Hello,

We supply technology classrooms and would like you to design a four-wheel robot car that finds its own way round obstacles. Pupils write the code for it and try it on lino and wooden floors. We expect to sell 20,000 a year.

The car must be able to look anywhere from square left to square right, and notice a wall 2 m away. It should turn round in a lane 350 mm wide between desks. Pupils will put up to 0.5 kg of their own experiments on top. With that load it should run at 0.4 m/s on a level floor and still make its turns, on floors with a friction of up to 0.8. One charge should last a one-hour lesson.

It is stored in a tray 290 mm long and 175 mm wide, and should weigh no more than 750 g ready to run. Nothing but the wheels may come within 10 mm of the floor, or it will catch on carpet edges.

The schools use Uno-format controller boards, 68.6 x 53.3 mm, fed with 7 to 12 V. The USB socket must be reachable on the finished car. They also have chargers for protected 18650 cells, 18.4 mm in diameter and 67.5 mm long, so the cells must come out without tools. Older classes will add sensors with M3 screws. They will also fit their own readers to count wheel travel, in steps of 15 mm or finer.

The car should leave the works for under 18 euros, cells included. The maker is a small plastics firm that assembles by hand. Its presses take parts up to about 120 mm long, and its plastics moulds have room for two side slides at most. A worn-out drive should be replaceable with ordinary hand tools.

Regards,
Classroom products

# The design

**Turning between desks**

The 350 mm lane decides the steering. A steered front axle on a 113 mm wheelbase with 30 degrees of lock runs on a radius of 113 / tan 30 = 196 mm. That circle is 392 mm across before I add the body. So the wheels stay straight, and the car turns by running its two sides at different speeds. Each wheel gets its own motor.

The price of skid steering is scrub. The wheels stand 56.5 mm ahead of and behind the middle and 64.5 mm to each side, so they push along the car with 56.5 / 85.7 = 0.66 of their grip. At 670 g plus 0.5 kg and a friction of 0.8, a turn takes 1.17 x 9.81 / 4 x 0.8 x 0.66 x 0.033 = 0.050 N m a wheel on average. Empty it takes just under 0.03.

I choose 130-size brushed motors, since they are the cheapest that will do. Behind 48:1 gears each gives 200 rpm on 6 V and stalls at 0.08 N m and 1.2 A. The shield's bridges drop 2.6 V. On a 7.4 V pack, with 5 ohms in the motor and the supply's resistance, the stall current is 4.8 / 6 = 0.8 A, which gives 0.053 N m. On full cells it is 0.064. Running at 0.2 A, the wheel turns at about 142 rpm, or 0.49 m/s on a 66 mm tyre. A 90:1 ratio would bring that down to 0.26 m/s. A 30:1 ratio would leave 0.033 N m, too little for a laden turn. So the model has 48:1, with too little to spare, as the list at the end shows.

**Getting the motors out of the middle**

A motor lying across the car would add its 25 mm can to an 18.6 mm gearbox, and two opposite drives would nearly touch. I lay the motor lengthwise and turn the drive through a right angle with a crown gear. The steps are 10:32, 12:36, 18:30 and 12:36. The three spur pairs each add up to 48 teeth of module 0.5, so they share one centre distance of 12 mm, and every gear except the motor's pinion fits on one steel pin or on the output shaft. The last mesh carries 64 / 9 = 7 N on a 2.3 mm face. That is about 7 / (2.3 x 0.5 x 0.3) = 20 MPa, half of what moist nylon yields at, and acetal is stronger. The case is two ABS mouldings, and all four drives are alike.

Between the drives' inner shaft ends only 37 mm is free. A controller 53.3 mm wide doesn't fit there, so the car needs a second deck. The gearbox is 26 mm high over its ribs, and pillars 30 mm long leave 4 mm above it.

The decks are 256 x 148 mm, too long for the maker's presses. I laser-cut them from 2.5 mm acrylic, which needs no mould. Both decks have one pattern, so there is one cutting file and one part to stock. With 5 N halfway along a 100 mm span, and only 50 mm of the width counted, the stress is 125 / 52 = 2.4 MPa. Tripled at a hole's edge it is 7, under the 10 or so that acrylic bears for long. M3 holes all over the sheet take the schools' sensors. The protective paper stays on.

To hold the drives I weigh bent steel brackets against flat T-shaped tabs. The tabs win on cost, because they come out of the wheel cut-outs that are scrap anyway. Two M3 x 30 screws clamp each gearbox between two tabs, whose heads bear under the lower deck. The axle lies 20.5 mm from the screws, so the case tries to lever itself up about its inner rib. A front wheel carrying 3.6 N at full torque pulls on the heads with (3.6 x 25 + 64) / 11.3 = 14 N. Even one tab alone takes that: its 11.8 x 2.5 mm stem sees 14 x 6.8 / 58 + 14 / 20 = 2.3 MPa, no more than the deck.

The heads are also the lowest points, 20 mm below the axle. On a 66 mm wheel they clear the floor by 13 mm. A 50 mm wheel would leave 5.

The wheel is an ABS rim with a hollow natural rubber tyre, pushed onto the shaft's two flats. The load sits 17.5 mm outside the hub's mouth. With 2.9 N of side grip at the floor, the acetal shaft bends at 159 N mm there, or 15 MPa across its flats. Acetal yields at about 60, but the stress reverses as the wheel rolls, so shaft and gears need an endurance test. On the shaft's inner end sits a disc with 20 slots, one for each 207 / 20 = 10.4 mm of travel.

**Looking round**

Three fixed sensors would see three directions only, and turning the whole car to look costs a skid turn each time. One ultrasonic module on a 9 g servo sweeps the full 180 degrees. A cheap infrared sensor reaches about 0.8 m, while this module is rated to 4 m. The head weighs under 20 g. Bringing it to speed takes a few thousandths of a newton metre against the servo's rated 0.04.

The servo hangs under the upper deck on two standoffs, with its boss in the 20 mm nose hole. A nylon horn carries a clear acrylic bracket, cut flat and bent hot. Four loose leads arch from the sensor to the shield and follow the swing.

**Feeding it**

One cell is below the controller's 7 V, and three would put about 8.5 V on 6 V motors. Two in series give 7.4 V. They lie across the tail in a polypropylene holder, which leaves the deck ahead of the controller free for the payload. The controller lies across the middle with its USB socket facing left. A shield with two dual bridges plugs on top.

With all four motors and the servo stalled on full cells the pack gives 4.8 A, under the cells' 6 A cut-off. A resettable fuse on the shield holds 2.6 A, which is four bridges at 0.6 A and 0.2 A for the logic. It is sure to trip only from 5.2 A, so it ends a short, but a stall may not trip it. The rocker switch cuts the pack off from the drives and the controller.

**Putting it together**

The gearmotors are closed first, with their leads soldered on. The inner tabs stand in a nest, the lower deck drops onto their shoulders, and each drive slides in from the side with its outer tab and both screws. Pillars follow, then the upper deck with servo, controller, holder and switch already on it. Wheels, shield, head, plugs and cells come last.

To change a drive, pull the wheel, free all eight motor leads from the terminals, take out the upper deck's six screws and lift it off, undo two lock nuts, draw their screws and lift the drive out.

**Against the brief**

The model that follows doesn't yet have the changes asked for here; all of them hold up its release.

- Tray: met. The car is 155 mm wide and about 260 long with the head turned, when the sensor's corner passes the nose.
- Mass: met, at an estimated 670 g, which leaves 80 g for the changes.
- Floor clearance: met, 13 mm.
- Lane: met empty, to be tested laden. The car sweeps about 265 mm when it turns about its middle. If the payload draws the turning point 47 mm forward, the tail sweeps 2 x 175 = 350 mm, the whole lane. If the laden front pair stays put, it sweeps 2 x 184.5 = 369 mm. The payload needs a place nearer the middle, fixed once the turning point is worked out.
- View: 90 degrees to each side in the model, but the servo's 20 splines can set the head 9 degrees askew. The bracket's screw holes must become slots to true it. Seeing a wall at 2 m is within the module's rating; soft or slanting surfaces are to be tested.
- Speed: 0.49 m/s worked out at 7.4 V, but under 0.4 once the pack falls below about 6.7 V; to be tested laden. The new bridges in the next line must mend that.
- Laden turns: missed on a part-used charge, otherwise to be tested, and my weakest point. Below about 7.1 V the motors no longer reach 0.050 N m. The payload also puts some 63% of the weight on the front pair, which must then do more than the average. The bridges' steady 0.6 A gives 0.04 N m at best, and I count on 0.035, so laden turns must be short. A grippier floor will stall them. The car needs MOSFET bridges that lose under 0.5 V, hold the motors to 6 V on full cells and limit the stall current to suit the cells' 6 A, with a fuse to match. One gear ratio for all four wheels must be worked out afresh for the front pair's load, and still give 0.4 m/s.
- One hour: met by my sum, still to be tested. At about 1 A, 1000 mAh would last an hour with nothing over, and turns draw more. So the cells hold 2000 mAh, which costs more and adds some 20 g. Three quarters of the lesson at 1 A and a quarter at 3.4 A, with all four motors stalled, take 0.75 + 0.85 = 1.6 Ah. The new bridges and gear ratio call for this sum again.
- Controller supply: missed at times. The nominal 7.4 V is in range, but four motors starting pull it to 6.6 V, and it also drops below 7 V once the cells are under 3.5 V each. The controller gives up at 6 V, so a start on nearly empty cells may reset it. A step-up converter must keep the controller's feed above 7 V, at a small cost in charge.
- USB access and cells out by hand: met, but the front left motor's leads pass close in front of the USB socket and the supply leads arch over the cells, so both have to be pushed aside. They must be rerouted and tied clear.
- M3 fixings and drive replacement: met.
- Presses and moulds: met. The longest moulding is the 77 mm cell holder. It needs two side slides for its end walls, the rim two for its tyre seat, and no part more.
- Wheel travel: met, 10.4 mm a slot; the readers are left to the schools.
- Price: not costed. One deck pattern, tabs from offcuts, four equal drives and stock modules serve it. It must be costed with the changes before release.

Three hazards and one trade-off remain. Blocked motors rely on their bridges' thermal shutdown, which leaves a chip hot enough to burn a pupil. The shield needs a cut-off that stops a blocked motor whatever the pupils' code does, tested so that laden turns still pass. An adapter in the controller's barrel jack can charge the cells through the jumper, with only their own circuits to stop it. The shield must block that, and cells put in backwards. The gearboxes hold grease but keep out neither water nor fine dust; a run on dusty floors must show whether the shafts need felt washers.

design.py (build123d, millimetres) builds the pieces and their assembly, and ends with product, the parts list, where each made piece names the folder of its shop programs. Its other words: bodies: what moves as one, the first standing still; joins: how the copies of a body hold; joints: a tree, each at 0 in the pose drawn; couples: gears, screws, belts and cables; rolls: how it runs on the floor; cables: drawn only; order: each copy with the way it comes from, and how far; show: about six seconds of the product at work; along: threaded on before the wire is fixed; carries: the load of its use; yearly: how many are made in a year; spec: the ratings, loads, sizes and flows of such a product; turn: leaves its place by turning; drives: what moves each axis; tools: tool points with their payload. Part 1 of 2:

FILE: design.py
"""Four-wheel obstacle avoidance robot car. The nose points to -x, the car's left side to -y."""

from math import acos, cos, degrees, pi, radians, sin, sqrt, tan

from build123d import *


# ---------------------------------------------------------------- chassis
SHEET = 2.5
DECK_END, DECK_SIDE, DECK_WAIST, WING_X, SIDE_TAB = 128, 74, 49, 94, 17.5
END_CURVE = [(121, 42), (112.5, 60.5)]
AXLE_X, HALF_TRACK, TYRE_R = 56.5, 64.5, 33
PILLAR_L, PILLAR_AF, PILLAR_THREAD, PILLAR_DRILLED = 30, 5, 7, 9.5
END_PILLAR, SIDE_PILLAR_Y = (100, 48.8), 56.3
M3, M3_HOLE, M2, M2_HOLE = 3, 3.3, 2, 2.3
M3_NUT, M2_NUT = (5.5, 2.4, 4), (4, 1.6, 2.2)  # across flats, hexagon, over the nylon insert
BIG_HOLE_X, BIG_HOLE_D = 97.5, 20
LONG_SLOT_X, LONG_SLOT = 115.8, (64, 3.2)
SLANT_SLOT, SLANT_SLOT_W = ((114, 39.3), (97.8, 65)), 3.8
CROSS_Y, CROSS_ALONG, CROSS_ACROSS = 20.7, (20.6, 4.8), (6.8, 16.6)
SIDE_SLOT_Y, SIDE_SLOT = 50.4, (12, 3.8)
SHORT_SLOT = (8, 4)
FRONT_SLOTS_X, FRONT_SLOTS_Y, FRONT_SLOTS_PITCH = -91.8, 26.6, 6.8
REAR_SLOTS_X, REAR_SLOTS_Y, REAR_SLOTS_PITCH = 93.3, 28.8, 8
MID_SLOT_AT, MID_SLOT = (-16, 15), (8, 5)
CORNER_HOLES = [(111.2, 55.4), (105.8, 63.7), (122.1, 4.5), (5, 68.4)]
SIDE_HOLES = [(-104.2, 46.6), (-104.6, 10.7), (-83, 40.2), (-67.4, 10.7), (-67.4, 45.6), (-58, 5.1), (-40.7, 40), (-40.7, 17.5),
              (-30.3, 14.5), (-30.3, 21), (13.5, 43.2), (49.5, 30.6), (84.3, 43)]
SINGLE_HOLES = [(-82.7, 32.8)]
READER_HOLES, READER_HOLE_D = [(-63.9, 15.4), (-63.9, 26)], 2.8
WIDE_HOLE, WIDE_HOLE_D = (-74.4, 21.5), 4
TAB_W, TAB_TOP, TAB_HEAD, TAB_R, TAB_PLAY, TAB_HOLE = 11.8, 13.3, (15, 4.5), 2.5, 0.3, 3.6

# ---------------------------------------------------------------- gearmotor: origin on the output, x to the motor, z to the wheel
DRAFT = 0.6
LEAN = tan(radians(DRAFT))
DRIVE_Y = 37
CASE_NOSE, CASE_SHOULDER, CASE_HALF_H, CASE_HALF_W, CASE_WALL, CASE_R = -11.6, 26.2, 11.5, 9.3, 1.4, 4.5
CASE_IN = CASE_HALF_W - CASE_WALL
CASE_FEET_X, CASE_FOOT_W, CASE_FOOT_H = (-5, 25), 1.2, 1.5  # ribs that leave room for a socket round the lower nut
NECK_END, NECK_R, NECK_FLAT = 36.5, 11.2, 8.9
BULKHEAD_X = 24.4
MOUNT_X, MOUNT_PITCH, MOUNT_HOLE, MOUNT_BOSS_R = 20.5, 17.5, 3.1, 2.7
CASE_SCREW_AT, CASE_SCREW_BOSS_R, CASE_SCREW_D, CASE_SCREW_L = (23.6, 5.8), 2.4, 1.7, 12
CASE_SCREW_PILOT, CASE_SCREW_HOLE, CASE_SCREW_BORE, CASE_SCREW_SEAT = 1.3, 1.8, 3.4, 7.8
PEG_AT, PEG_D, PEG_L, PEG_BOSS_R = (-8.4, 8.3), 1.4, 2, 1.75
EYE_L, EYE_W, EYE_T, EYE_HOLE = 5, 5, 2.8, 2.6
LUG_X, LUG = 31.5, (3, 3.6, 2)
NUB_D, NUB_H = 4.2, 1.4
PIN_D, PIN_L, PIN_FOOT = 2, 16, -6.5
RUNNING, RUNNING_ON_PIN = 0.2, 0.15
MOTOR_X, MOTOR_R, MOTOR_FLAT, CAN_L, CAP_L = 26.4, 10, 7.5, 20, 5
MOTOR_NOSE, MOTOR_TAIL, MOTOR_SHAFT_D, MOTOR_SHAFT_OUT = (6, 1.6), (9.6, 2), 2, 8.5
TAG_X, TAG_Y, TAG_OUT = MOTOR_X + CAN_L + 2, 5.6, 2.5
STRAP_T, STRAP_W, STRAP_START, STRAP_RING, STRAP_STRETCH = 1, 8, 27.8, 13.5, 0.4
SHAFT_D, SHAFT_FLATS, SHAFT_HALF, SHAFT_SHOULDER, SHAFT_BORE, IDLER_SEAT_D = 5.4, 3.7, 18.5, 10, 1.4, 5.7
SNUG, BITE = 0.02, 0.2  # interference of plain seats, and what ribs and knurls add to it
KNURL_RIBS, KNURL_L, CRUSH_RIB_W = 12, 4, 0.8
MODULE, PRESSURE, ADDENDUM, DEDENDUM, BACKLASH, SHIFT = 0.5, radians(20), 1, 1.25, 0.1, 0.25
Z_MOTOR, Z_CROWN, Z_SMALL, Z_LARGE, Z_IDLER, Z_COMPOUND = 10, 32, 12, 36, 18, 30  # 32/10 x 36/12 x 30/18 x 36/12 = 48, counts
PIN_X = MODULE * (Z_SMALL + Z_LARGE) / 2
FINAL_RATIO, MIDDLE_RATIO, FIRST_RATIO, CROWN_RATIO = Z_LARGE / Z_SMALL, Z_COMPOUND / Z_IDLER, Z_LARGE / Z_SMALL, Z_CROWN / Z_MOTOR
END_PLAY = 0.1
PINION_X, PINION_L, PINION_SHIFT, PINION_ADDENDUM = 18.6, 4.6, 0.2, 0.9
CROWN_RING, CROWN_LEVELS = (7.8, 8.8), (-4.5, -3.2, -2.15, 3.4)  # underside, web, tooth tips, pinion's top
IDLER_LEVELS, COMPOUND_LEVELS, OUTPUT_LEVELS = (-1.7, 0.7, 5.3), (3.55, 5.15, 7.75), (5.45, 7.75)
IDLER_GATE_R, GATE_WELL = 6, (1.3, 1.1, 0.5)  # radius at the mouth and at the floor, depth
DISC_D, DISC_T, DISC_SLOTS, DISC_SLOT_R, DISC_SLOT = 25, 2.6, 20, 9.3, (3.6, 1.3)

# ---------------------------------------------------------------- wheel: origin in its middle, z outward
RIM_R, RIM_SEAT_R, RIM_HALF, RIM_FLANGE, RIM_BORE_R = 25.5, 24.3, 12.3, 1.3, 23
SPOKES, SPOKE_TIP, WINDOW_R, WINDOW_APEX, WINDOW_FILLET = 5, 4.8, 22, 9, 4.4
FACE_HUB, FACE_RIM, FACE_BACK, FACE_WALL = 11.6, 9.8, 4, 1.4
DISH_R, DISH_FLOOR, CAP_R, CAP_TOP = 9.2, 7.6, 5, 10.4
HUB_R, HUB_BORE = 4, 3.2
HUB_END = DRIVE_Y + SHAFT_SHOULDER - HALF_TRACK
TYRE_HALF, TREAD_DEPTH, TREAD_BLOCKS, BEAD_GRIP = 13, 0.6, 26, 0.5
TREAD_ROWS = [(0.6, 3.2, 9.2, 0), (4.6, 8.4, 8.6, 0.15), (10, 12.5, 9.6, 0)]  # from z, to z, degrees of a block, stagger
TREAD_SEAM = (0.3, 0.4)  # the fine rib round the crown: high, wide
WHEEL_ANGLES = [-10, 20, -22, 8]  # front left, front right, rear left, rear right

# ---------------------------------------------------------------- heights
LOWER_TOP = TYRE_R - CASE_HALF_H - CASE_FOOT_H
UPPER_UNDER = LOWER_TOP + PILLAR_L
UPPER_TOP = UPPER_UNDER + SHEET

# ---------------------------------------------------------------- head: origin on the pan axis, looking to -y
PAN_X, PAN_POSE, PAN_SWING = -101.3, 70, 90
SERVO_BODY, SERVO_OFFSET, SERVO_TOWER = (22.8, 12.2, 22.7), 5.5, (11.8, 4)
SERVO_EARS, SERVO_EAR_T, SERVO_EAR_DROP, SERVO_HOLES = 32.5, 2.5, 4.3, 27.8
SPLINE_D, SPLINE_ROOT, SPLINE_TEETH, SPLINE_TOP = 4.9, 4.4, 20, 7.2
STANDOFF_AF, STANDOFF_L = 4, 6
SERVO_Z = UPPER_UNDER - STANDOFF_L + SERVO_EAR_DROP
FOOT_Z = UPPER_TOP + 12
HORN_START, HORN_HUB_D, HORN_T, HORN_BOSS, HORN_SEAT = 4.3, 7.4, 3, (4.6, 4.5), 8.6
HORN_SCREW_AT, HORN_WELL_R = (5.3, -6.5), 2.2
BRACKET_T, BRACKET_FRONT, BRACKET_BACK, BRACKET_RING_R, BRACKET_NOTCH_R = 2, -14, 0, 12.4, 1.8
CAN_D, CAN_H, CAN_PITCH, CAN_Z, CAN_PLAY = 16, 12, 26, 23, 0.3
SENSOR_BOARD, SENSOR_FACE = (45, 20, 1.4), -9.7
CRYSTAL, CRYSTAL_DROP, CRYSTAL_SLOT = (10.4, 3.8, 3.5), 7.3, (11.6, 4.8)
SENSOR_PINS_Y, SENSOR_PINS_ROW = SENSOR_FACE + SENSOR_BOARD[2] + 3.8, SENSOR_BOARD[1] / 2 - 2

# ---------------------------------------------------------------- boards, in the Uno's own frame: Arduino Uno R3 outline, holes and sockets
P, PIN_W, BOARD_T = 2.54, 0.64, 1.6
UNO_AT, SPACER_H, SOCKET_H = (26.7, -31.7), 2, 8.5
STACK_H = 4.3  # tall header strips: the shield lies 2 above the USB shell, and the terminals' 1.9 tails clear shell and jack by 1
UNO_OUTLINE = [(0, 0), (66, 0), (66, 2.5), (68.6, 5.1), (68.6, 37.8), (66, 40.4), (66, 51.8), (64.5, 53.3), (0, 53.3)]
UNO_SCREWS, UNO_SPARE_HOLE, UNO_HOLE_D = [(13.97, 2.54), (66.04, 7.62), (66.04, 35.56)], (15.24, 50.8), 3.2
DIGITAL_Y, POWER_Y = 50.8, 2.54
UNO_SOCKETS = {10: [(18.796, DIGITAL_Y)], 8: [(45.72, DIGITAL_Y), (27.94, POWER_Y)], 6: [(50.8, POWER_Y)]}  # first pin of each strip
SHIELD_PINS = {8: [(23.876, DIGITAL_Y), (45.72, DIGITAL_Y)], 6: [(33.02, POWER_Y), (50.8, POWER_Y)]}
USB_AT, JACK_AT = (1.7, 38.1), (4.3, 7.7)
TERMINAL_PITCH, TERMINAL_D, TERMINAL_H, TERMINAL_WIRE_Z = 5, 7.6, 10, 3.3
LEFT_TERMINAL, RIGHT_TERMINAL, SUPPLY_TERMINAL = (4.2, 20.5), (63.6, 25.8), (19.2, 4.2)
SERVO_HEADERS = [(2, 50.8), (2, 46.6)]
SENSOR_HEADERS = [(50.8, 5.6 + row * P) for row in range(3)]  # signal, ground, 5 V
JUMPER_AT = (31, 9.6)
BRIDGES_AT, REGISTER_AT, DIP_ROWS, DIP_SOCKET, DIP_BODY = [(17.5, 28.8), (50.5, 28)], (34.3, 27.3), 7.62, (10, 20.3, 3.8), (6.4, 19.8, 3.3)
PLUG_H, PLUG_W = 14, 2.5

# ---------------------------------------------------------------- supply
HOLDER_X, HOLDER, HOLDER_FLOOR, HOLDER_SIDE, HOLDER_END = 72, (41.6, 77, 18.7), 1.5, 1.3, 2
HOLDER_WALL_H, HOLDER_DIP, HOLDER_CORNER_R = 15, 12, 1
HOLDER_DIVIDER = (1.1, 48, 11.5)  # rises past the cells' axis, so that a cell must bend its clips by 0.55 to come out
HOLDER_SCREW_Y = 28  # between the cells, clear of their sleeves
CLIP_Y, CLIP_L, CLIP_TOP, CLIP_BARB, CLIP_WINDOW = 20, 19, 17.4, 0.8, 4.4
CELL_D, CELL_L, CELL_PITCH = 18.4, 67.5, 19.6  # IEC 18650, and 2.5 for the protection circuit under its sleeve
CELL_Z = HOLDER_FLOOR + CELL_D / 2
RECESS_D, RECESS_DEPTH, LINK_SLOT = 8, 0.8, (1.8, 7)
RIVET_HEAD, RIVET_SHOULDER, RIVET_D, RIVET_TAIL, RIVET_BORE = (5, 1.5), (3.6, 0.66), 2.8, (4.2, 0.5), 1.6
STRIP_T, STRIP_D, STRIP_R, STRIP_HOLE, STRIP_W, TAG_L, TAG_HOLE = 0.3, 8, 3.8, 2.9, 3.4, 6.2, 1.2
CONTACT_Y = HOLDER[1] / 2 - HOLDER_END - 0.15 + CELL_D / 2 * LEAN
RIVET_GRIP = STRIP_T + HOLDER[1] / 2 - RECESS_DEPTH - CONTACT_Y
SPRING_WIRE, SPRING_COILS, SPRING_FREE = 0.7, 3, 8  # 1.6 N/mm: 7.5 N on the cell, which may be 65 to 68.5 long
SPRING_EYE_R, SPRING_BASE_R, SPRING_TIP_R = 2.2, 4.8, 3  # to the middle of the wire
SPRING_L = 2 * (CONTACT_Y - STRIP_T) - RIVET_HEAD[1] - CELL_L
SWITCH_BODY, SWITCH_BEZEL, SWITCH_X, SWITCH_BASE, SWITCH_TAGS, ROCKER_TILT = (10, 17.6, 13), (2, 20.6, 15), 114.8, 1.2, 7, 9
SWITCH_PIVOT_Z, SWITCH_CATCH, SWITCH_CATCH_PITCH = 0.5, (2.4, 0.8, 1.4), 7

# ---------------------------------------------------------------- currents and torques
PACK_VOLTS, PACK_FULL, LOGIC_AMPS = 7.4, 8.4, 0.9  # the logic's current with the servo stalled
MOTOR_OHMS, WHEEL_NM_PER_AMP = 6 / 1.2, 0.08 / 1.2  # the gearmotor stalls at 1.2 A and 0.08 N m on 6 V
BRIDGE_DROP, SUPPLY_OHMS = 2.6, 0.25  # cells 0.12, springs 0.09, fuse 0.04
STALL_AMPS = (PACK_FULL - BRIDGE_DROP) / (MOTOR_OHMS + 4 * SUPPLY_OHMS)  # in each of the four motors
PEAK_AMPS = 4 * STALL_AMPS + LOGIC_AMPS
FUSE_HOLDS = 2.6  # amperes


# ================================================================ shared sketches and places
def both_sides(points):
    return [(x, side * y) for x, y in points for side in (-1, 1)]


def four_corners(points):
    return both_sides([(end * x, y) for x, y in points for end in (-1, 1)])


def on_uno(x, y):
    """A point of the Uno's frame on the deck."""
    return UNO_AT[0] - y, UNO_AT[1] + x


def polar(r, angle):
    return r * cos(angle), r * sin(angle)


def double_d(diameter, flats):
    with BuildSketch(mode=Mode.PRIVATE) as outline:
        Circle(diameter / 2)
        Rectangle(flats, 2 * diameter, mode=Mode.INTERSECT)
    return outline.sketch


def shaft_socket(less):
    """Socket for the TT shaft, with a crush rib on each flat."""
    flat = (SHAFT_FLATS - less) / 2
    with BuildSketch(mode=Mode.PRIVATE) as socket:
        add(double_d(SHAFT_D - less, 2 * flat))
        with PolarLocations(flat, 2):
            Polygon((0, -CRUSH_RIB_W / 2), (0, CRUSH_RIB_W / 2), (-BITE / 2, CRUSH_RIB_W / 4), (-BITE / 2, -CRUSH_RIB_W / 4), align=None, mode=Mode.SUBTRACT)
    return socket.sketch


def half_tooth(teeth, shift, r):
    """Half the angle that an involute tooth takes up at radius r."""
    base = MODULE * teeth / 2 * cos(PRESSURE)
    thickness = MODULE * (pi / 2 + 2 * shift * tan(PRESSURE)) - BACKLASH / 2
    slope = acos(base / max(r, base))
    return thickness / (MODULE * teeth) + tan(PRESSURE) - PRESSURE - tan(slope) + slope


def gear_outline(teeth, shift=0.0, phase=0.0, addendum=ADDENDUM):
    """Involute spur gear; the middle of a tooth lies phase pitches from +x."""
    pitch = MODULE * teeth / 2
    tip, root = pitch + MODULE * (addendum + shift), pitch - MODULE * (DEDENDUM - shift)
    start, step = max(pitch * cos(PRESSURE), root + 0.15), 2 * pi / teeth
    foot = half_tooth(teeth, shift, start) + 0.04 / root
    with BuildSketch(mode=Mode.PRIVATE) as outline:
        with BuildLine():
            for middle in ((k + phase) * step for k in range(teeth)):
                rise, fall = ([polar(r, middle + way * half_tooth(teeth, shift, r)) for r in (start, (start + tip) / 2, tip)] for way in (-1, 1))
                ThreePointArc(*rise)
                Line(rise[-1], fall[-1])
                ThreePointArc(*fall)
                Polyline(fall[0], polar(root, middle + foot), polar(root, middle + step - foot), polar(start, middle + step - half_tooth(teeth, shift, start)))
        make_face()
    return outline.sketch


def spline_outline(grow=0.0):
    """Hobby servo spline, 20 teeth on 4.9 mm."""
    with BuildSketch(mode=Mode.PRIVATE) as outline:
        Polygon(*[polar(((SPLINE_ROOT if k % 4 > 1 else SPLINE_D) + grow) / 2, k * pi / (2 * SPLINE_TEETH)) for k in range(4 * SPLINE_TEETH)], align=None)
    return outline.sketch


def level(z):
    return Plane.XY.offset(z)


UP = (Align.CENTER, Align.CENTER, Align.MIN)
DOWN = (Align.CENTER, Align.CENTER, Align.MAX)
PILLARS = four_corners([END_PILLAR]) + both_sides([(0, SIDE_PILLAR_Y)])
HOLDER_SCREWS = both_sides([(HOLDER_X, HOLDER_SCREW_Y)])
EAR_HOLES = [SERVO_OFFSET + side * SERVO_HOLES / 2 for side in (-1, 1)]
SERVO_SCREWS = [(PAN_X + x, 0) for x in EAR_HOLES]


# ================================================================ chassis
def deck_outline():
    tab_x, notch_y = AXLE_X - MOUNT_X, DRIVE_Y + CASE_HALF_W - TAB_PLAY / 2
    slot_l, slot_w = TAB_W + TAB_PLAY, SHEET + 0.6
    with BuildSketch(mode=Mode.PRIVATE) as deck:
        with BuildLine():
            nose = ThreePointArc((END_CURVE[0][0], -END_CURVE[0][1]), (DECK_END, 0), END_CURVE[0])
            cheek = TangentArc(END_CURVE[0], END_CURVE[1], tangent=nose % 1)
            wing = TangentArc(END_CURVE[1], (WING_X, DECK_SIDE), tangent=cheek % 1)
            side = Polyline((WING_X, DECK_SIDE), (WING_X, DECK_WAIST), (SIDE_TAB, DECK_WAIST), (SIDE_TAB, DECK_SIDE),
                            (-SIDE_TAB, DECK_SIDE), (-SIDE_TAB, DECK_WAIST), (-WING_X, DECK_WAIST), (-WING_X, DECK_SIDE))
            far = mirror([cheek, wing], about=Plane.XZ)
            mirror(side, about=Plane.XZ)
            mirror([nose, cheek, wing, *far.edges()], about=Plane.YZ)
        make_face()
        fillet(deck.vertices().filter_by(lambda v: abs(v.Y) > DECK_SIDE - 0.1), 1)
        # notches and slots for the motor tabs, crosses for the encoder discs
        with Locations(*four_corners([(tab_x, notch_y + SHEET)])):
            Rectangle(slot_l, 2 * SHEET, mode=Mode.SUBTRACT)
        with Locations(*four_corners([(tab_x, DRIVE_Y - CASE_HALF_W + TAB_PLAY / 2 - slot_w / 2)])):
            Rectangle(slot_l, slot_w, mode=Mode.SUBTRACT)
        with Locations(*four_corners([(AXLE_X + 0.5, CROSS_Y)])):
            Rectangle(*CROSS_ALONG, mode=Mode.SUBTRACT)
            Rectangle(*CROSS_ACROSS, mode=Mode.SUBTRACT)
        # slots for sensors and leads
        with GridLocations(2 * LONG_SLOT_X, 0, 2, 1):
            SlotOverall(*LONG_SLOT, rotation=90, mode=Mode.SUBTRACT)
        for a, b in zip(four_corners(SLANT_SLOT[:1]), four_corners(SLANT_SLOT[1:])):
            SlotCenterPoint((Vector(a) + Vector(b)) / 2, b, SLANT_SLOT_W, mode=Mode.SUBTRACT)
        with Locations(*both_sides([(FRONT_SLOTS_X, FRONT_SLOTS_Y)])), GridLocations(0, FRONT_SLOTS_PITCH, 1, 4):
            Rectangle(*SHORT_SLOT, mode=Mode.SUBTRACT)
        with Locations(*both_sides([(REAR_SLOTS_X, REAR_SLOTS_Y)])), GridLocations(0, REAR_SLOTS_PITCH, 1, 3):
            Rectangle(*SHORT_SLOT, mode=Mode.SUBTRACT)
        with Locations(*both_sides([(0, SIDE_SLOT_Y)])):
            Rectangle(*SIDE_SLOT, mode=Mode.SUBTRACT)
        with Locations(*both_sides([MID_SLOT_AT])):
            Rectangle(*MID_SLOT, mode=Mode.SUBTRACT)
        # round holes
        with GridLocations(2 * BIG_HOLE_X, 0, 2, 1):
            Circle(BIG_HOLE_D / 2, mode=Mode.SUBTRACT)
        with Locations(*PILLARS, *four_corners(CORNER_HOLES), *both_sides(SIDE_HOLES), *SINGLE_HOLES):
            Circle(M3_HOLE / 2, mode=Mode.SUBTRACT)
        with Locations(*both_sides(READER_HOLES)):
            Circle(READER_HOLE_D / 2, mode=Mode.SUBTRACT)
        with Locations(*both_sides([WIDE_HOLE])):
            Circle(WIDE_HOLE_D / 2, mode=Mode.SUBTRACT)
        with Locations(*[on_uno(*hole) for hole in UNO_SCREWS], both_sides([on_uno(*UNO_SCREWS[1])])[0]):  # under the controller
            Circle(M3_HOLE / 2, mode=Mode.SUBTRACT)
        with Locations(*HOLDER_SCREWS, *SERVO_SCREWS):  # under the cell holder and the head
            Circle(M2_HOLE / 2, mode=Mode.SUBTRACT)
    return deck.sketch


def make_deck():
    with BuildPart() as deck:
        extrude(deck_outline(), SHEET)
    return deck.part


def make_motor_tab():
    """T-shaped tab; the origin lies between its two holes, whose play takes up the deck's thickness."""
    shoulder = LOWER_TOP - SHEET - TYRE_R
    with BuildPart() as tab:
        with BuildSketch() as outline:
            with Locations((0, shoulder)):
                Rectangle(TAB_W, TAB_TOP - shoulder, align=(Align.CENTER, Align.MIN))
                Rectangle(*TAB_HEAD, align=(Align.CENTER, Align.MAX))
            fillet(outline.vertices().group_by(Axis.Y)[-1], TAB_R)
            fillet(outline.vertices().group_by(Axis.Y)[0], 1)
            with GridLocations(0, MOUNT_PITCH, 1, 2):
                Circle(TAB_HOLE / 2, mode=Mode.SUBTRACT)
        extrude(amount=SHEET)
    return tab.part


def make_pillar():
    """Brass hexagon, tapped M3 at both ends."""
    point = 1.25 / tan(radians(59))
    with BuildPart() as pillar:
        with BuildSketch():
            RegularPolygon(PILLAR_AF / 2, 6, major_radius=False)
        extrude(amount=PILLAR_L / 2)
        with BuildSketch(Plane.XZ):
            Polygon((0, 0), (1.7, 0), (M3 / 2, 0.2), (M3 / 2, PILLAR_THREAD), (1.25, PILLAR_THREAD), (1.25, PILLAR_DRILLED), (0, PILLAR_DRILLED + point), align=None)
            Polygon((2.4, 0), (3, 0), (3, 0.6), align=None)
        revolve(axis=Axis.Z, mode=Mode.SUBTRACT)
        mirror(about=level(PILLAR_L / 2))
    return pillar.part


# ================================================================ gearmotor
def case_room():
    """The hollow of one case half: gear room, bearing saddle and motor nest."""
    inner_nose, inner_h = CASE_NOSE + CASE_WALL, CASE_HALF_H - CASE_WALL
    with BuildPart(mode=Mode.PRIVATE) as room:
        with BuildSketch():
            with Locations((inner_nose, 0)):
                Rectangle(BULKHEAD_X - inner_nose, 2 * inner_h, align=(Align.MIN, Align.CENTER))
            for (x, y), r, way in ((PEG_AT, PEG_BOSS_R, -1), ((MOUNT_X, MOUNT_PITCH / 2), MOUNT_BOSS_R, 1), (CASE_SCREW_AT, CASE_SCREW_BOSS_R, 1)):
                with Locations(*both_sides([(x + way * 4, y + 4)])):
                    RectangleRounded(8 + 2 * r, 8 + 2 * r, r, mode=Mode.SUBTRACT)
        extrude(amount=CASE_IN, taper=DRAFT)
        with BuildSketch(Plane.YZ.offset(MOTOR_X)):
            Circle(MOTOR_R + 0.05)
            Rectangle(3 * MOTOR_R, MOTOR_FLAT + 0.05, align=(Align.CENTER, Align.MIN), mode=Mode.INTERSECT)
        extrude(amount=NECK_END - MOTOR_X + 1)
        with BuildSketch(Plane.XZ):
            Polygon((MOTOR_X, 0), (MOTOR_X + MOTOR_R * LEAN, MOTOR_R), (MOTOR_X, MOTOR_R), align=None)
        extrude(amount=CASE_HALF_H, both=True, mode=Mode.SUBTRACT)
        with BuildSketch(Plane.YZ.offset(BULKHEAD_X - 0.5)):
            Circle(MOTOR_NOSE[0] / 2 + 0.05)
            Rectangle(MOTOR_R, MOTOR_R, align=(Align.CENTER, Align.MIN), mode=Mode.INTERSECT)
        extrude(amount=MOTOR_X - BULKHEAD_X + 1)
    return room.part


def case_shell():
    """What the two halves have in common, parting at z = 0."""
    with BuildPart(mode=Mode.PRIVATE) as shell:
        with BuildSketch() as plan:
            with Locations((CASE_NOSE, 0)):
                Rectangle(CASE_SHOULDER - CASE_NOSE, 2 * CASE_HALF_H, align=(Align.MIN, Align.CENTER))
            fillet(plan.vertices().group_by(Axis.X)[0], CASE_R)
        extrude(amount=CASE_HALF_W, taper=DRAFT)
        fillet(shell.edges().group_by(Axis.Z)[-1].filter_by(lambda e: e.center().X < CASE_SHOULDER - 1), 0.4)
        with BuildSketch(), Locations(*[(x, 0) for x in CASE_FEET_X]):
            Rectangle(CASE_FOOT_W, 2 * (CASE_HALF_H + CASE_FOOT_H))
        extrude(amount=CASE_HALF_W - 1, taper=DRAFT)
        with BuildSketch(Plane.YZ.offset(CASE_SHOULDER - 1)):
            Circle(NECK_R)
            Rectangle(3 * NECK_R, NECK_FLAT, align=(Align.CENTER, Align.MIN), mode=Mode.INTERSECT)
        extrude(amount=NECK_END - CASE_SHOULDER + 1)
        split(bisect_by=Plane((NECK_END, 0, 0), z_dir=(-1, 0, -LEAN)))
        with Locations((LUG_X, 0, NECK_FLAT)):
            Box(*LUG, align=UP)
        with BuildSketch() as eye:
            with Locations((CASE_NOSE + 0.5, 0)):
                Rectangle(EYE_L + 0.5, EYE_W, align=(Align.MAX, Align.CENTER))
            fillet(eye.vertices().group_by(Axis.X)[0], 1)
            with Locations((CASE_NOSE - EYE_L / 2, 0)):
                Circle(EYE_HOLE / 2, mode=Mode.SUBTRACT)
        extrude(amount=EYE_T / 2)
        add(case_room(), mode=Mode.SUBTRACT)
        Cylinder((SHAFT_D + RUNNING + 0.05) / 2, CASE_HALF_W, align=UP, mode=Mode.SUBTRACT)
        with BuildSketch(), Locations(*both_sides([(MOUNT_X, MOUNT_PITCH / 2)])):
            Circle(MOUNT_HOLE / 2)
        extrude(amount=CASE_HALF_W, taper=-DRAFT, mode=Mode.SUBTRACT)
    return shell.part


def make_gearbox_cover():
    with BuildPart() as cover:
        add(case_shell())
        with Locations((PIN_X, 0, CASE_HALF_W)):
            Cylinder(NUB_D / 2, NUB_H, align=UP)
        with Locations((PIN_X, 0, PIN_FOOT + PIN_L + END_PLAY)):
            Cylinder(PIN_D / 2 + 0.05, PIN_L / 2, align=DOWN, mode=Mode.SUBTRACT)
        with Locations(*both_sides([PEG_AT])):
            Cylinder(PEG_D / 2 + 0.05, PEG_L + 0.5, align=UP, mode=Mode.SUBTRACT)
        for start, diameter in ((0, CASE_SCREW_HOLE), (CASE_SCREW_SEAT, CASE_SCREW_BORE)):
            with BuildSketch(level(start)), Locations(*both_sides([CASE_SCREW_AT])):
                Circle(diameter / 2)
            extrude(amount=CASE_HALF_W, taper=-DRAFT, mode=Mode.SUBTRACT)
    return cover.part


def make_gearbox_base():
    with BuildPart() as base:
        add(mirror(case_shell(), about=Plane.XY, mode=Mode.PRIVATE))
        # post for the pin and crown gear, and a curved rest for the idler
        with BuildSketch(level(-CASE_IN)), Locations((PIN_X, 0)):
            Circle(2.4)
        extrude(amount=CASE_IN + CROWN_LEVELS[0] - END_PLAY, taper=DRAFT)
        with Locations((PIN_X, 0, PIN_FOOT)):
            Cylinder((PIN_D - SNUG) / 2, PIN_L / 2, align=UP, mode=Mode.SUBTRACT)
        with BuildSketch(level(-CASE_IN)):
            Circle(5.2)
            Circle(4, mode=Mode.SUBTRACT)
            with Locations((2, 0)):
                Rectangle(12, 12, align=(Align.MIN, Align.CENTER), mode=Mode.SUBTRACT)
        extrude(amount=CASE_IN + IDLER_LEVELS[0] - END_PLAY, taper=DRAFT)
        with Locations(*both_sides([PEG_AT])):
            Cylinder(PEG_D / 2, PEG_L, align=UP)
        chamfer(base.edges().group_by(Axis.Z)[-1], 0.3)
        with Locations(*both_sides([CASE_SCREW_AT])):
            Cylinder(CASE_SCREW_PILOT / 2, CASE_SCREW_L - CASE_SCREW_SEAT + 1, align=DOWN, mode=Mode.SUBTRACT)
    return base.part


def make_motor_pinion():
    with BuildPart() as pinion:
        extrude(gear_outline(Z_MOTOR, PINION_SHIFT, addendum=PINION_ADDENDUM), PINION_L, dir=(0, 0, 1))
        Hole((MOTOR_SHAFT_D - SNUG) / 2)
        chamfer(pinion.edges().filter_by(GeomType.CIRCLE).filter_by(lambda e: e.is_closed).sort_by(Axis.Z)[-1], 0.2)
    return pinion.part


def crown_tooth(r):
    """Section of a face-gear tooth at radius r: the rack that rolls with the motor pinion there."""
    rolling = r / CROWN_RATIO
    slope = tan(acos(MODULE * Z_MOTOR / 2 * cos(PRESSURE) / rolling))
    half = rolling * (pi / Z_MOTOR - half_tooth(Z_MOTOR, PINION_SHIFT, rolling)) - BACKLASH / 2
    foot, tip = ((half - (z + rolling) * slope, z) for z in CROWN_LEVELS[1:3])
    with BuildSketch(Plane.YZ.offset(r), mode=Mode.PRIVATE) as tooth:
        Polygon((-foot[0], foot[1]), foot, tip, (-tip[0], tip[1]), align=None)
    return tooth.sketch


def make_crown_gear():
    under, web, _, top = CROWN_LEVELS
    with BuildPart() as gear:
        with Locations((0, 0, under)):
            Cylinder(CROWN_RING[1] + 0.1, web - under, align=UP)
        tooth = loft([crown_tooth(r) for r in CROWN_RING], mode=Mode.PRIVATE)
        with PolarLocations(0, Z_CROWN, start_angle=180 / Z_CROWN):
            add(tooth)
        extrude(level(web) * gear_outline(Z_SMALL, SHIFT, 0.5), top - web, dir=(0, 0, 1))
        Hole((PIN_D + RUNNING_ON_PIN) / 2)
    return gear.part


def stepped_gear(levels, wheel, pinion, bore, taper=0.0):
    with BuildPart(mode=Mode.PRIVATE) as gear:
        for outline, low, high in zip((wheel, pinion), levels, levels[1:]):
            extrude(level(low) * outline, high - low, dir=(0, 0, 1))
        with BuildSketch(level(levels[-1])):
            Circle(bore / 2)
        extrude(amount=levels[0] - levels[-1], taper=taper, mode=Mode.SUBTRACT)
    return gear.part


def idler_gate_well():
    """Sinks the gate's vestige into the face that passes over the crown gear's teeth."""
    with BuildPart(mode=Mode.PRIVATE) as well:
        with Locations((IDLER_GATE_R, 0, IDLER_LEVELS[0])):
            Cone(*GATE_WELL, align=UP)
    return well.part


def make_idler_gear():
    """Turns loose on the output shaft, whose draft its bore follows."""
    with BuildPart() as gear:
        add(stepped_gear(IDLER_LEVELS, gear_outline(Z_LARGE, -SHIFT), gear_outline(Z_IDLER), IDLER_SEAT_D + RUNNING, DRAFT))
        add(idler_gate_well(), mode=Mode.SUBTRACT)
    return gear.part


def make_compound_gear():
    return stepped_gear(COMPOUND_LEVELS, gear_outline(Z_COMPOUND, 0, 0.5), gear_outline(Z_SMALL, SHIFT, 0.5), PIN_D + RUNNING_ON_PIN)


def make_output_shaft():
    """Double-ended TT shaft, 5.4 with flats 3.7 apart, moulded in one with its gear."""
    with BuildPart() as shaft:
        extrude(level(SHAFT_SHOULDER) * double_d(SHAFT_D, SHAFT_FLATS), SHAFT_HALF - SHAFT_SHOULDER, taper=DRAFT)
        mirror(about=Plane.XY)
        chamfer(shaft.edges().group_by(Axis.Z)[0] + shaft.edges().group_by(Axis.Z)[-1], 0.3)
        with BuildSketch(Plane.XZ):
            Polygon((0, -SHAFT_SHOULDER), (SHAFT_D / 2, -SHAFT_SHOULDER), (IDLER_SEAT_D / 2, OUTPUT_LEVELS[0]), (SHAFT_D / 2 + 0.03, OUTPUT_LEVELS[1]), (SHAFT_D / 2, SHAFT_SHOULDER),
                    (0, SHAFT_SHOULDER), align=None)
        revolve(axis=Axis.Z)
        extrude(level(OUTPUT_LEVELS[0]) * gear_outline(Z_LARGE, -SHIFT), OUTPUT_LEVELS[1] - OUTPUT_LEVELS[0], dir=(0, 0, 1))
        with BuildSketch(level(OUTPUT_LEVELS[1])) as waist:
            Circle(SHAFT_BORE / 2)
        for reach in (SHAFT_HALF - OUTPUT_LEVELS[1], -SHAFT_HALF - OUTPUT_LEVELS[1]):
            extrude(waist.sketch, reach, taper=-DRAFT, mode=Mode.SUBTRACT)
    return shaft.part


def make_encoder_disc():
    less = SNUG + 2 * LEAN * (DRIVE_Y - CROSS_Y - DISC_T / 2 - SHAFT_SHOULDER)
    with BuildPart() as disc:
        with BuildSketch():
            Circle(DISC_D / 2)
            with PolarLocations(DISC_SLOT_R, DISC_SLOTS):
                Rectangle(*DISC_SLOT, mode=Mode.SUBTRACT)
            add(shaft_socket(less), mode=Mode.SUBTRACT)
        extrude(amount=DISC_T)
    return disc.part


def make_motor_strap():
    """Soft U that is stretched onto the two lugs and holds the motor in its nest; z runs from the motor's back toward the gears."""
    reach, outside = MOTOR_X + CAN_L + CAP_L - STRAP_START, NECK_FLAT + STRAP_T + 0.15
    with BuildPart() as strap:
        with BuildSketch():
            Rectangle(2 * outside, STRAP_W)
            Circle(STRAP_RING / 2)
            Circle(MOTOR_TAIL[0] / 2 + 0.2, mode=Mode.SUBTRACT)
        extrude(amount=-STRAP_T)
        fillet(strap.edges().group_by(Axis.Z)[0].filter_by(Axis.Y), 0.8)
        with BuildSketch(), GridLocations(outside + NECK_FLAT - 0.15, 0, 2, 1):
            Rectangle(outside - NECK_FLAT + 0.15, STRAP_W)
        extrude(amount=reach, taper=0.5)
        with Locations((0, 0, reach + STRAP_START - LUG_X + LUG[0] / 2 - STRAP_STRETCH)):
            Box(3 * outside, LUG[1] + 0.4, LUG[0] + 0.6, align=DOWN, mode=Mode.SUBTRACT)
    return strap.part


def make_motor_can():
    """130-size motor; z = 0 is its front face and the shaft points to +z."""
    with BuildPart() as can:
        extrude(double_d(2 * MOTOR_R, 2 * MOTOR_FLAT), -CAN_L)
        fillet(can.edges().group_by(Axis.Z)[-1], 1)
        Cylinder(MOTOR_NOSE[0] / 2, MOTOR_NOSE[1], align=UP)
        Hole(MOTOR_SHAFT_D / 2 + 0.03)
    return can.part


def make_motor_cap():
    with BuildPart() as cap:
        extrude(level(-CAN_L) * double_d(2 * MOTOR_R, 2 * MOTOR_FLAT), -CAP_L)
        fillet(cap.edges().group_by(Axis.Z)[0], 1.5)
        with Locations((0, 0, -CAN_L - CAP_L)):
            Cylinder(MOTOR_TAIL[0] / 2, MOTOR_TAIL[1], align=DOWN)
        with Locations((0, 0, -CAN_L)), GridLocations(0, 2 * MOTOR_R, 1, 2):
            Box(3, 1.4, 2.5, align=DOWN, mode=Mode.SUBTRACT)
        Hole(MOTOR_SHAFT_D / 2 + 0.03, 2 * CAN_L)
    return cap.part


def make_motor_tag():
    with BuildPart() as tag:
        with BuildSketch():
            Rectangle(TAG_OUT, 2, align=(Align.MIN, Align.CENTER))
            with Locations((TAG_OUT - 1, 0)):
                Circle(0.5, mode=Mode.SUBTRACT)
        extrude(amount=0.2, both=True)
    return tag.part


def make_motor_rotor():
    """The motor's shaft, with a straight knurl under the pinion."""
    with BuildPart() as rotor:
        with Locations((0, 0, MOTOR_SHAFT_OUT)):
            Cylinder(MOTOR_SHAFT_D / 2, MOTOR_SHAFT_OUT + CAN_L + CAP_L + MOTOR_TAIL[1] + 0.6, align=DOWN)
        chamfer(rotor.edges().filter_by(GeomType.CIRCLE), 0.2)
        with BuildSketch(level(MOTOR_X - PINION_X - PINION_L / 2)):
            Polygon(*[polar((MOTOR_SHAFT_D + BITE * (-1) ** k) / 2, k * pi / KNURL_RIBS) for k in range(2 * KNURL_RIBS)], align=None)
        extrude(amount=KNURL_L / 2, both=True)
    return rotor.part


# ================================================================ wheel
def spoke_window(grow=0.0):
    """The opening between two spokes, about +x."""
    corner = polar(WINDOW_R, pi / SPOKES - SPOKE_TIP / 2 / WINDOW_R)
    with BuildSketch(mode=Mode.PRIVATE) as window:
        with BuildLine():
            Polyline((corner[0], -corner[1]), (WINDOW_APEX, 0), corner)
            ThreePointArc(corner, (WINDOW_R, 0), (corner[0], -corner[1]))
        make_face()
        fillet(window.vertices().sort_by(Axis.X)[0], WINDOW_FILLET)
        fillet(window.vertices().filter_by(lambda v: abs(v.Y) > corner[1] - 0.1), 0.8)
        if grow:
            offset(amount=grow)
    return window.sketch


def rim_windows(grow=0.0):
    with BuildPart(mode=Mode.PRIVATE) as windows:
        with BuildSketch(level(FACE_BACK)), PolarLocations(0, SPOKES, start_angle=180 / SPOKES):
            add(spoke_window(grow))
        extrude(amount=RIM_HALF - FACE_BACK, taper=-2)
    return windows.part


def rim_face():
    """The barrel with its two flanges, and the dished face."""
    seat = RIM_HALF - RIM_FLANGE
    with BuildPart(mode=Mode.PRIVATE) as face:
        with BuildSketch(Plane.XZ) as section:
            Polygon((0, FACE_BACK), (RIM_BORE_R - 0.3, FACE_BACK), (RIM_BORE_R, 1 - RIM_HALF), (RIM_BORE_R + 1, -RIM_HALF), (RIM_R, -RIM_HALF), (RIM_R, -seat), (RIM_SEAT_R, -seat),
                    (RIM_SEAT_R, seat), (RIM_R, seat), (RIM_R, RIM_HALF), (RIM_BORE_R + 0.3, RIM_HALF), (RIM_BORE_R + 0.1, FACE_RIM), (WINDOW_R - 1, FACE_RIM),
                    (DISH_R + 3, FACE_HUB), (DISH_R, FACE_HUB), (DISH_R - 1.6, DISH_FLOOR), (CAP_R + 0.3, DISH_FLOOR), (CAP_R, CAP_TOP), (0, CAP_TOP), align=None)
            fillet(section.vertices().filter_by(lambda v: v.Y > CAP_TOP - 0.1 and 0 < v.X < DISH_R + 1), 0.8)
            fillet(section.vertices().filter_by(lambda v: v.Y > RIM_HALF - 0.1), 0.3)
        revolve(axis=Axis.Z)
    return face.part


def make_rim():
    lean, socket_floor = tan(radians(1)), HUB_END + SHAFT_HALF - SHAFT_SHOULDER
    with BuildPart() as rim:
        add(rim_face())
        # the spokes are hollow behind
        with BuildPart(mode=Mode.SUBTRACT):
            with BuildSketch(Plane.XZ):
                Polygon((0, FACE_BACK), (WINDOW_R + 0.3, FACE_BACK), (WINDOW_R + 0.2, FACE_RIM - FACE_WALL), (WINDOW_R - 1, FACE_RIM - FACE_WALL), (DISH_R + 3, FACE_HUB - FACE_WALL),
                        (DISH_R + 1, FACE_HUB - FACE_WALL), (DISH_R - 0.6, DISH_FLOOR - FACE_WALL), (0, DISH_FLOOR - FACE_WALL), align=None)
            revolve(axis=Axis.Z)
            add(rim_windows(FACE_WALL - 0.2), mode=Mode.SUBTRACT)
        add(rim_windows(), mode=Mode.SUBTRACT)
        # hub with the socket for the TT shaft
        with BuildSketch(Plane.XZ):
            Polygon((0, HUB_END), (HUB_R, HUB_END), (HUB_R + (DISH_FLOOR - HUB_END) * lean, DISH_FLOOR), (0, DISH_FLOOR), align=None)
        revolve(axis=Axis.Z)
        extrude(level(HUB_END) * shaft_socket(SNUG), socket_floor - HUB_END, taper=DRAFT, mode=Mode.SUBTRACT)
        extrude(level(HUB_END) * double_d(SHAFT_D + 0.8, SHAFT_FLATS + 0.8), 0.7, taper=45, mode=Mode.SUBTRACT)
        with BuildSketch(level(socket_floor)):
            Circle(HUB_BORE / 2)
        extrude(amount=CAP_TOP - FACE_WALL - socket_floor, taper=DRAFT, mode=Mode.SUBTRACT)
    return rim.part


def tyre_section(crown_r, hollow):
    """Half the tyre's section, out to crown_r; without hollow, only the layer that the tread blocks are cut from."""
    bead_r, bead_z, lip_r = RIM_SEAT_R - BEAD_GRIP, RIM_HALF - RIM_FLANGE, RIM_R + 0.05
    base = TYRE_R - TREAD_DEPTH
    shoulder, widest = (crown_r - 1.5, 9.4 + crown_r - base), (28 + 1.2 * (crown_r - base), TYRE_HALF)
    with BuildSketch(mode=Mode.PRIVATE) as section:
        with BuildLine():
            crown = TangentArc((crown_r, 0), shoulder, tangent=(0, 1))
            TangentArc(shoulder, widest, tangent=crown % 1)
            if hollow:
                ThreePointArc(widest, (26.7, TYRE_HALF - 0.15), (lip_r, RIM_HALF - 0.1))
                Polyline((lip_r, RIM_HALF - 0.1), (lip_r, bead_z), (bead_r, bead_z), (bead_r, bead_z - 2), (lip_r, bead_z - 2), (27.2, bead_z - 0.3))
                inner = TangentArc((base - 1.9, 0), (base - 3.2, 8.6), tangent=(0, 1))
                TangentArc(inner @ 1, (27.2, bead_z - 0.3), tangent=inner % 1)
                Line((base - 1.9, 0), (crown_r, 0))
            else:
                Polyline(widest, (widest[0], TYRE_HALF - 1.5), (base - 2.2, 9), (base - 1, 0), (crown_r, 0))
        make_face()
    return section.sketch


def make_tyre():
    """Stretched over the rim's flanges; its beads catch behind them and grip the barrel."""
    with BuildPart() as tyre:
        with BuildSketch(Plane.XZ):
            add(tyre_section(TYRE_R - TREAD_DEPTH, True))
            mirror(about=Plane.XZ)
            with Locations((TYRE_R - TREAD_DEPTH, 0)):
                Rectangle(2 * TREAD_SEAM[0], TREAD_SEAM[1])
        revolve(axis=Axis.Z)
        blocks = []
        for low, high, span, stagger in TREAD_ROWS:
            for side in (-1, 1):
                with BuildSketch(Plane.XZ, mode=Mode.PRIVATE) as row:
                    add(tyre_section(TYRE_R, False))
                    with Locations((0, low)):
                        Rectangle(2 * TYRE_R, high - low, align=Align.MIN, mode=Mode.INTERSECT)
                    if side < 0:
                        mirror(about=Plane.XZ, mode=Mode.REPLACE)
                block = revolve(row.sketch, Axis.Z, span, mode=Mode.PRIVATE)
                blocks += [place * block for place in PolarLocations(0, TREAD_BLOCKS, start_angle=(stagger + 0.12 + side * 0.08) * 360 / TREAD_BLOCKS)]
        add(blocks)
    return tyre.part


# ================================================================ head
def make_servo_case():
    """9 g servo; z = 0 is the top of its case, the origin on the output."""
    length, width, height = SERVO_BODY
    with BuildPart() as case:
        with Locations((SERVO_OFFSET, 0)):
            Box(length, width, height, align=DOWN)
        fillet(case.edges().filter_by(Axis.Z), 0.8)
        with BuildSketch(level(-SERVO_EAR_DROP)):
            with Locations((SERVO_OFFSET, 0)):
                RectangleRounded(SERVO_EARS, width - 0.4, 0.8)
            with Locations(*[(x, 0) for x in EAR_HOLES]):
                Circle(1.1, mode=Mode.SUBTRACT)
        extrude(amount=-SERVO_EAR_T)
        with BuildSketch():
            Circle(SERVO_TOWER[0] / 2 - 0.05)
            SlotCenterPoint((3, 0), (6, 0), 5.6)
        extrude(amount=SERVO_TOWER[1])
        fillet(case.edges().group_by(Axis.Z)[-1], 0.4)
        with Locations((0, 0, SERVO_TOWER[1])):
            Cylinder(SPLINE_D / 2 + 0.1, SERVO_TOWER[1], align=DOWN, mode=Mode.SUBTRACT)
    return case.part


def make_servo_output():
    with BuildPart() as output:
        Cylinder(SPLINE_D / 2 + 0.05, SERVO_TOWER[1], align=UP)
        extrude(level(SERVO_TOWER[1]) * spline_outline(), SPLINE_TOP - SERVO_TOWER[1])
        with Locations((0, 0, SPLINE_TOP)):
            Cylinder(M2 / 2, 6, align=DOWN, mode=Mode.SUBTRACT)
    return output.part


def make_servo_standoff():
    """Hexagon, tapped M2 through, between one of the servo's ears and the deck"""
    with BuildPart() as standoff:
        with BuildSketch():
            RegularPolygon(STANDOFF_AF / 2, 6, major_radius=False, rotation=30)
            Circle(M2 / 2, mode=Mode.SUBTRACT)
        extrude(amount=STANDOFF_L)
    return standoff.part


def horn_plan():
    with BuildSketch(mode=Mode.PRIVATE) as plan:
        Circle(HORN_HUB_D / 2 + 0.6)
        for side in (-1, 1):
            tip = Vector(side * HORN_SCREW_AT[0], HORN_SCREW_AT[1])
            SlotCenterPoint(tip / 2, tip, HORN_BOSS[0] + 0.6)
    return plan.sketch

def make_horn():
    """In the servo's frame: splined hub and two arms with screw bosses."""
    top = FOOT_Z - SERVO_Z
    with BuildPart() as horn:
        extrude(level(top) * horn_plan(), -HORN_T)
        with BuildSketch(level(top - HORN_T)):
            Circle(HORN_HUB_D / 2)
        extrude(amount=HORN_START + HORN_T - top, taper=DRAFT)
        with BuildSketch(level(top - HORN_T)), Locations((0, HORN_SCREW_AT[1])), GridLocations(2 * HORN_SCREW_AT[0], 0, 2, 1):
            Circle(HORN_BOSS[0] / 2)
        extrude(amount=HORN_T - HORN_BOSS[1] - 1, taper=DRAFT)
        extrude(level(HORN_START) * spline_outline(0.04), SPLINE_TOP - HORN_START, mode=Mode.SUBTRACT)
        with BuildSketch(level(HORN_SEAT)):
            Circle(HORN_WELL_R)
        extrude(amount=top - HORN_SEAT, taper=-DRAFT, mode=Mode.SUBTRACT)
        Hole(M2_HOLE / 2)
        with Locations((0, HORN_SCREW_AT[1])), GridLocations(2 * HORN_SCREW_AT[0], 0, 2, 1):
            Hole(0.85)
    return horn.part


def bracket_face():
    """The upright's outline above the bend, seen from the front."""
    with BuildSketch(mode=Mode.PRIVATE) as face:
        with Locations((0, 2 * BRACKET_T)):
            Rectangle(CAN_PITCH + 2 * BRACKET_RING_R, CAN_Z - 2 * BRACKET_T, align=(Align.CENTER, Align.MIN))
        with Locations((0, CAN_Z)), GridLocations(CAN_PITCH, 0, 2, 1):
            Circle(BRACKET_RING_R)
        notch = sqrt((BRACKET_RING_R + BRACKET_NOTCH_R) ** 2 - (CAN_PITCH / 2) ** 2)
        Polygon((-CAN_PITCH / 2, CAN_Z), (CAN_PITCH / 2, CAN_Z), (0, CAN_Z + notch), align=None)
        with Locations((0, CAN_Z + notch)):
            Circle(BRACKET_NOTCH_R, mode=Mode.SUBTRACT)
        with Locations((0, CAN_Z)), GridLocations(CAN_PITCH, 0, 2, 1):
            Circle((CAN_D + CAN_PLAY) / 2, mode=Mode.SUBTRACT)
        with Locations((0, CAN_Z - CRYSTAL_DROP)):
            SlotOverall(*CRYSTAL_SLOT, mode=Mode.SUBTRACT)
    return face.sketch


def bracket_foot():
    """The foot's outline behind the bend."""
    start = BRACKET_FRONT + 2 * BRACKET_T
    with BuildSketch(mode=Mode.PRIVATE) as foot:
        with Locations((0, start)):
            Rectangle(CAN_PITCH + 2 * BRACKET_RING_R, BRACKET_BACK - start, align=(Align.CENTER, Align.MIN))
        fillet(foot.vertices().group_by(Axis.Y)[-1], 1)
        with Locations((0, HORN_SCREW_AT[1])), GridLocations(2 * HORN_SCREW_AT[0], 0, 2, 1):
            Circle(1.25, mode=Mode.SUBTRACT)
        Circle(HORN_WELL_R + 0.3, mode=Mode.SUBTRACT)  # way for the driver to the horn's screw
    return foot.sketch


def make_sensor_bracket():
    with BuildPart() as bracket:
        extrude(bracket_foot(), BRACKET_T)
        extrude(Plane.XZ.offset(-BRACKET_FRONT) * bracket_face(), BRACKET_T, dir=(0, 1, 0))
        with BuildSketch(Plane.YZ), Locations((BRACKET_FRONT + 2 * BRACKET_T, 2 * BRACKET_T)):
            Circle(2 * BRACKET_T)
            Circle(BRACKET_T, mode=Mode.SUBTRACT)
            Rectangle(3 * BRACKET_T, 3 * BRACKET_T, align=Align.MAX, mode=Mode.INTERSECT)
        extrude(amount=CAN_PITCH / 2 + BRACKET_RING_R, both=True)
    return bracket.part


def make_sensor_board():
    """HC-SR04; z = 0 is the board's front, and its pins point to +y."""
    with BuildPart() as board:
        with BuildSketch():
            Rectangle(*SENSOR_BOARD[:2])
            with GridLocations(SENSOR_BOARD[0] - 4, SENSOR_BOARD[1] - 3.6, 2, 2):
                Circle(0.9, mode=Mode.SUBTRACT)
        extrude(amount=-SENSOR_BOARD[2])
    return board.part


def make_transducer():
    with BuildPart() as can:
        Cylinder(CAN_D / 2, CAN_H, align=UP)
        fillet(can.edges().sort_by(Axis.Z)[-1], 0.6)
        with Locations((0, 0, CAN_H)):
            Cylinder(CAN_D / 2 - 1.4, 1.2, align=DOWN, mode=Mode.SUBTRACT)
    return can.part


def make_transducer_mesh():
    with BuildPart() as mesh:
        Cylinder(CAN_D / 2 - 1.4, 0.8, align=UP)
    return mesh.part


def make_crystal():
    with BuildPart() as crystal:
        with BuildSketch():
            SlotOverall(*CRYSTAL[:2])
        extrude(amount=CRYSTAL[2])
        fillet(crystal.edges().group_by(Axis.Z)[-1], 0.5)
    return crystal.part


def chip(pins, pitch, width, height, span):
    """A chip with two rows of legs."""
    with BuildPart(mode=Mode.PRIVATE) as package:
        Box(pins / 2 * pitch, width, height, align=UP)
        chamfer(package.edges().group_by(Axis.Z)[-1], 0.3)
        with GridLocations(pitch, 0, pins // 2, 1):
            Box(0.4 * pitch, span, height / 2, align=UP)
    return package.part


def make_sensor_header():
    """Four angled pins behind the sensor's top edge, in the sensor's frame."""
    row, back, out = SENSOR_PINS_ROW, -SENSOR_BOARD[2], SENSOR_FACE - SENSOR_PINS_Y
    with BuildPart() as header:
        with Locations((0, row, back)):
            Box(4 * P, P, P, align=DOWN)
        with Locations((0, row, back - P)), GridLocations(P, 0, 4, 1):
            Box(PIN_W, PIN_W, back - P - out + PIN_W / 2, align=DOWN)
        with Locations((0, row, out)), GridLocations(P, 0, 4, 1):
            Box(PIN_W, 7, PIN_W, align=(Align.CENTER, Align.MIN, Align.CENTER))
    return header.part


def make_solder_joint():
    """The end of a header pin in its cone of solder."""
    with BuildPart() as joint:
        Cone(0.85, 0.4, 0.7, align=UP)
        Box(0.5, 0.5, 1.3, align=UP)
    return joint.part


def make_plug(ways):
    """Crimp housing for 2.54 mm pins; its mouth is at z = 0, the first way on the origin."""
    with BuildPart() as plug:
        with Locations(((ways - 1) * P / 2, 0)):
            Box((ways - 1) * P + PLUG_W, PLUG_W, PLUG_H, align=UP)
        with Locations(*[(k * P, 0) for k in range(ways)]):
            Box(PIN_W, PIN_W, 7, align=UP, mode=Mode.SUBTRACT)
            with Locations((0, 0, PLUG_H)):
                Box(1.8, 1.8, 3, align=DOWN, mode=Mode.SUBTRACT)
            with Locations((0, -PLUG_W / 2, 7)):
                Box(1.5, 0.8, 3, mode=Mode.SUBTRACT)
    return plug.part


# ================================================================ controller and shield
def make_controller_board():
    with BuildPart() as board:
        with BuildSketch():
            Polygon(*UNO_OUTLINE, align=None)
            with Locations(*UNO_SCREWS, UNO_SPARE_HOLE):
                Circle(UNO_HOLE_D / 2, mode=Mode.SUBTRACT)
        extrude(amount=BOARD_T)
    return board.part


def make_shield():
    with BuildPart() as board:
        with BuildSketch():
            Polygon(*UNO_OUTLINE, align=None)
            with Locations(UNO_SPARE_HOLE):
                Circle(UNO_HOLE_D / 2, mode=Mode.SUBTRACT)
        extrude(amount=BOARD_T)
    return board.part


def make_socket_strip(ways):
    with BuildPart() as strip:
        with Locations(((ways - 1) * P / 2, 0)):
            Box(ways * P, P, SOCKET_H, align=UP)
        with Locations(*[(k * P, 0, SOCKET_H) for k in range(ways)]):
            Box(PIN_W, PIN_W, 6.5, align=DOWN, mode=Mode.SUBTRACT)
    return strip.part


def make_pin_header(ways, strip=P):
    """Stands on z = 0, the first pin on the origin."""
    with BuildPart() as header:
        with Locations(((ways - 1) * P / 2, 0)):
            Box(ways * P, P - 0.04, strip, align=UP)
        with Locations(*[(k * P, 0, strip) for k in range(ways)]):
            Box(PIN_W, PIN_W, 6, align=UP)
    return header.part


def make_dip_socket():
    with BuildPart() as socket:
        Box(*DIP_SOCKET, align=UP)
        with Locations((0, 0, DIP_SOCKET[2])):
            Box(4.4, DIP_SOCKET[1] - 3, 1.2, align=DOWN, mode=Mode.SUBTRACT)
            with GridLocations(DIP_ROWS, P, 2, 8):
                Box(0.3, 0.5, 3, align=DOWN, mode=Mode.SUBTRACT)
    return socket.part


def make_dip_legs():
    """Lead frame of a 16-pin chip; z = 0 is the socket's top."""
    height = 0.4 + DIP_BODY[2] / 2
    with BuildPart() as legs:
        with Locations((0, 0, height)):
            Box(2, 7 * P + 1, 0.3, align=UP)
            with GridLocations(0, P, 1, 8):
                Box(DIP_ROWS + 0.3, 1.4, 0.3, align=UP)
        with GridLocations(DIP_ROWS, P, 2, 8):
            Box(0.3, 1.4, height, align=UP)
            Box(0.3, 0.5, 2.8, align=DOWN)
    return legs.part


def make_dip_body():
    with BuildPart() as body:
        with Locations((0, 0, 0.4)):
            Box(*DIP_BODY, align=UP)
        chamfer(body.edges().group_by(Axis.Z)[-1], 0.3)
        with Locations((0, DIP_BODY[1] / 2, 0.4 + DIP_BODY[2])):
            Cylinder(1, 0.6, align=DOWN, mode=Mode.SUBTRACT)
        add(make_dip_legs(), mode=Mode.SUBTRACT)
    return body.part


def make_jumper():
    with BuildPart() as jumper:
        with Locations((P / 2, 0)):
            Box(2 * P, P, 8.5, align=UP)
            with Locations((0, 0, 8.5)):
                Box(P, 2 * P, 1.5, align=DOWN, mode=Mode.SUBTRACT)
        with Locations((0, 0), (P, 0)):
            Box(PIN_W, PIN_W, 6.5, align=UP, mode=Mode.SUBTRACT)
    return jumper.part


def make_usb_socket():
    """USB type B, its mouth to -x."""
    with BuildPart() as socket:
        Box(16, 12, 10.8, align=UP)
        fillet(socket.edges().filter_by(Axis.X), 0.5)
        with Locations((-8, 0, 5.4)):  # the shell's turned-out lips
            Box(0.4, 13, 8, align=(Align.MIN, Align.CENTER, Align.CENTER))
            Box(0.4, 9, 11.8, align=(Align.MIN, Align.CENTER, Align.CENTER))
        with BuildSketch(Plane.YZ.offset(-8)) as mouth, Locations((0, 5.6)):
            Rectangle(8.5, 7.8)
            chamfer(mouth.vertices().group_by(Axis.Y)[-1], 1.4)
            Rectangle(5.6, 3.2, mode=Mode.SUBTRACT)
        extrude(amount=9, mode=Mode.SUBTRACT)
    return socket.part


def make_barrel_jack():
    """For a 5.5 x 2.1 plug, its mouth to -x."""
    with BuildPart() as jack:
        with BuildSketch(Plane.YZ.offset(-6.8)):
            Rectangle(9, 6.5, align=(Align.CENTER, Align.MIN))
            with Locations((0, 6.5)):
                Circle(4)
        extrude(amount=13.4)
        with Locations((-5.1, 0)):
            Box(3.4, 9, 10.8, align=UP)
        with BuildSketch(Plane.YZ.offset(-6.8)), Locations((0, 6.5)):
            Circle(3.15)
            Circle(1, mode=Mode.SUBTRACT)
        extrude(amount=9.5, mode=Mode.SUBTRACT)
    return jack.part


def make_capacitor(diameter, height):
    with BuildPart() as can:
        Cylinder(diameter / 2, height, align=UP)
        fillet(can.edges().filter_by(GeomType.CIRCLE), 0.4)
    return can.part


def make_button():
    with BuildPart() as button:
        Box(6, 6, 3.4, align=UP)
        Cylinder(1.7, 5, align=UP)
    return button.part
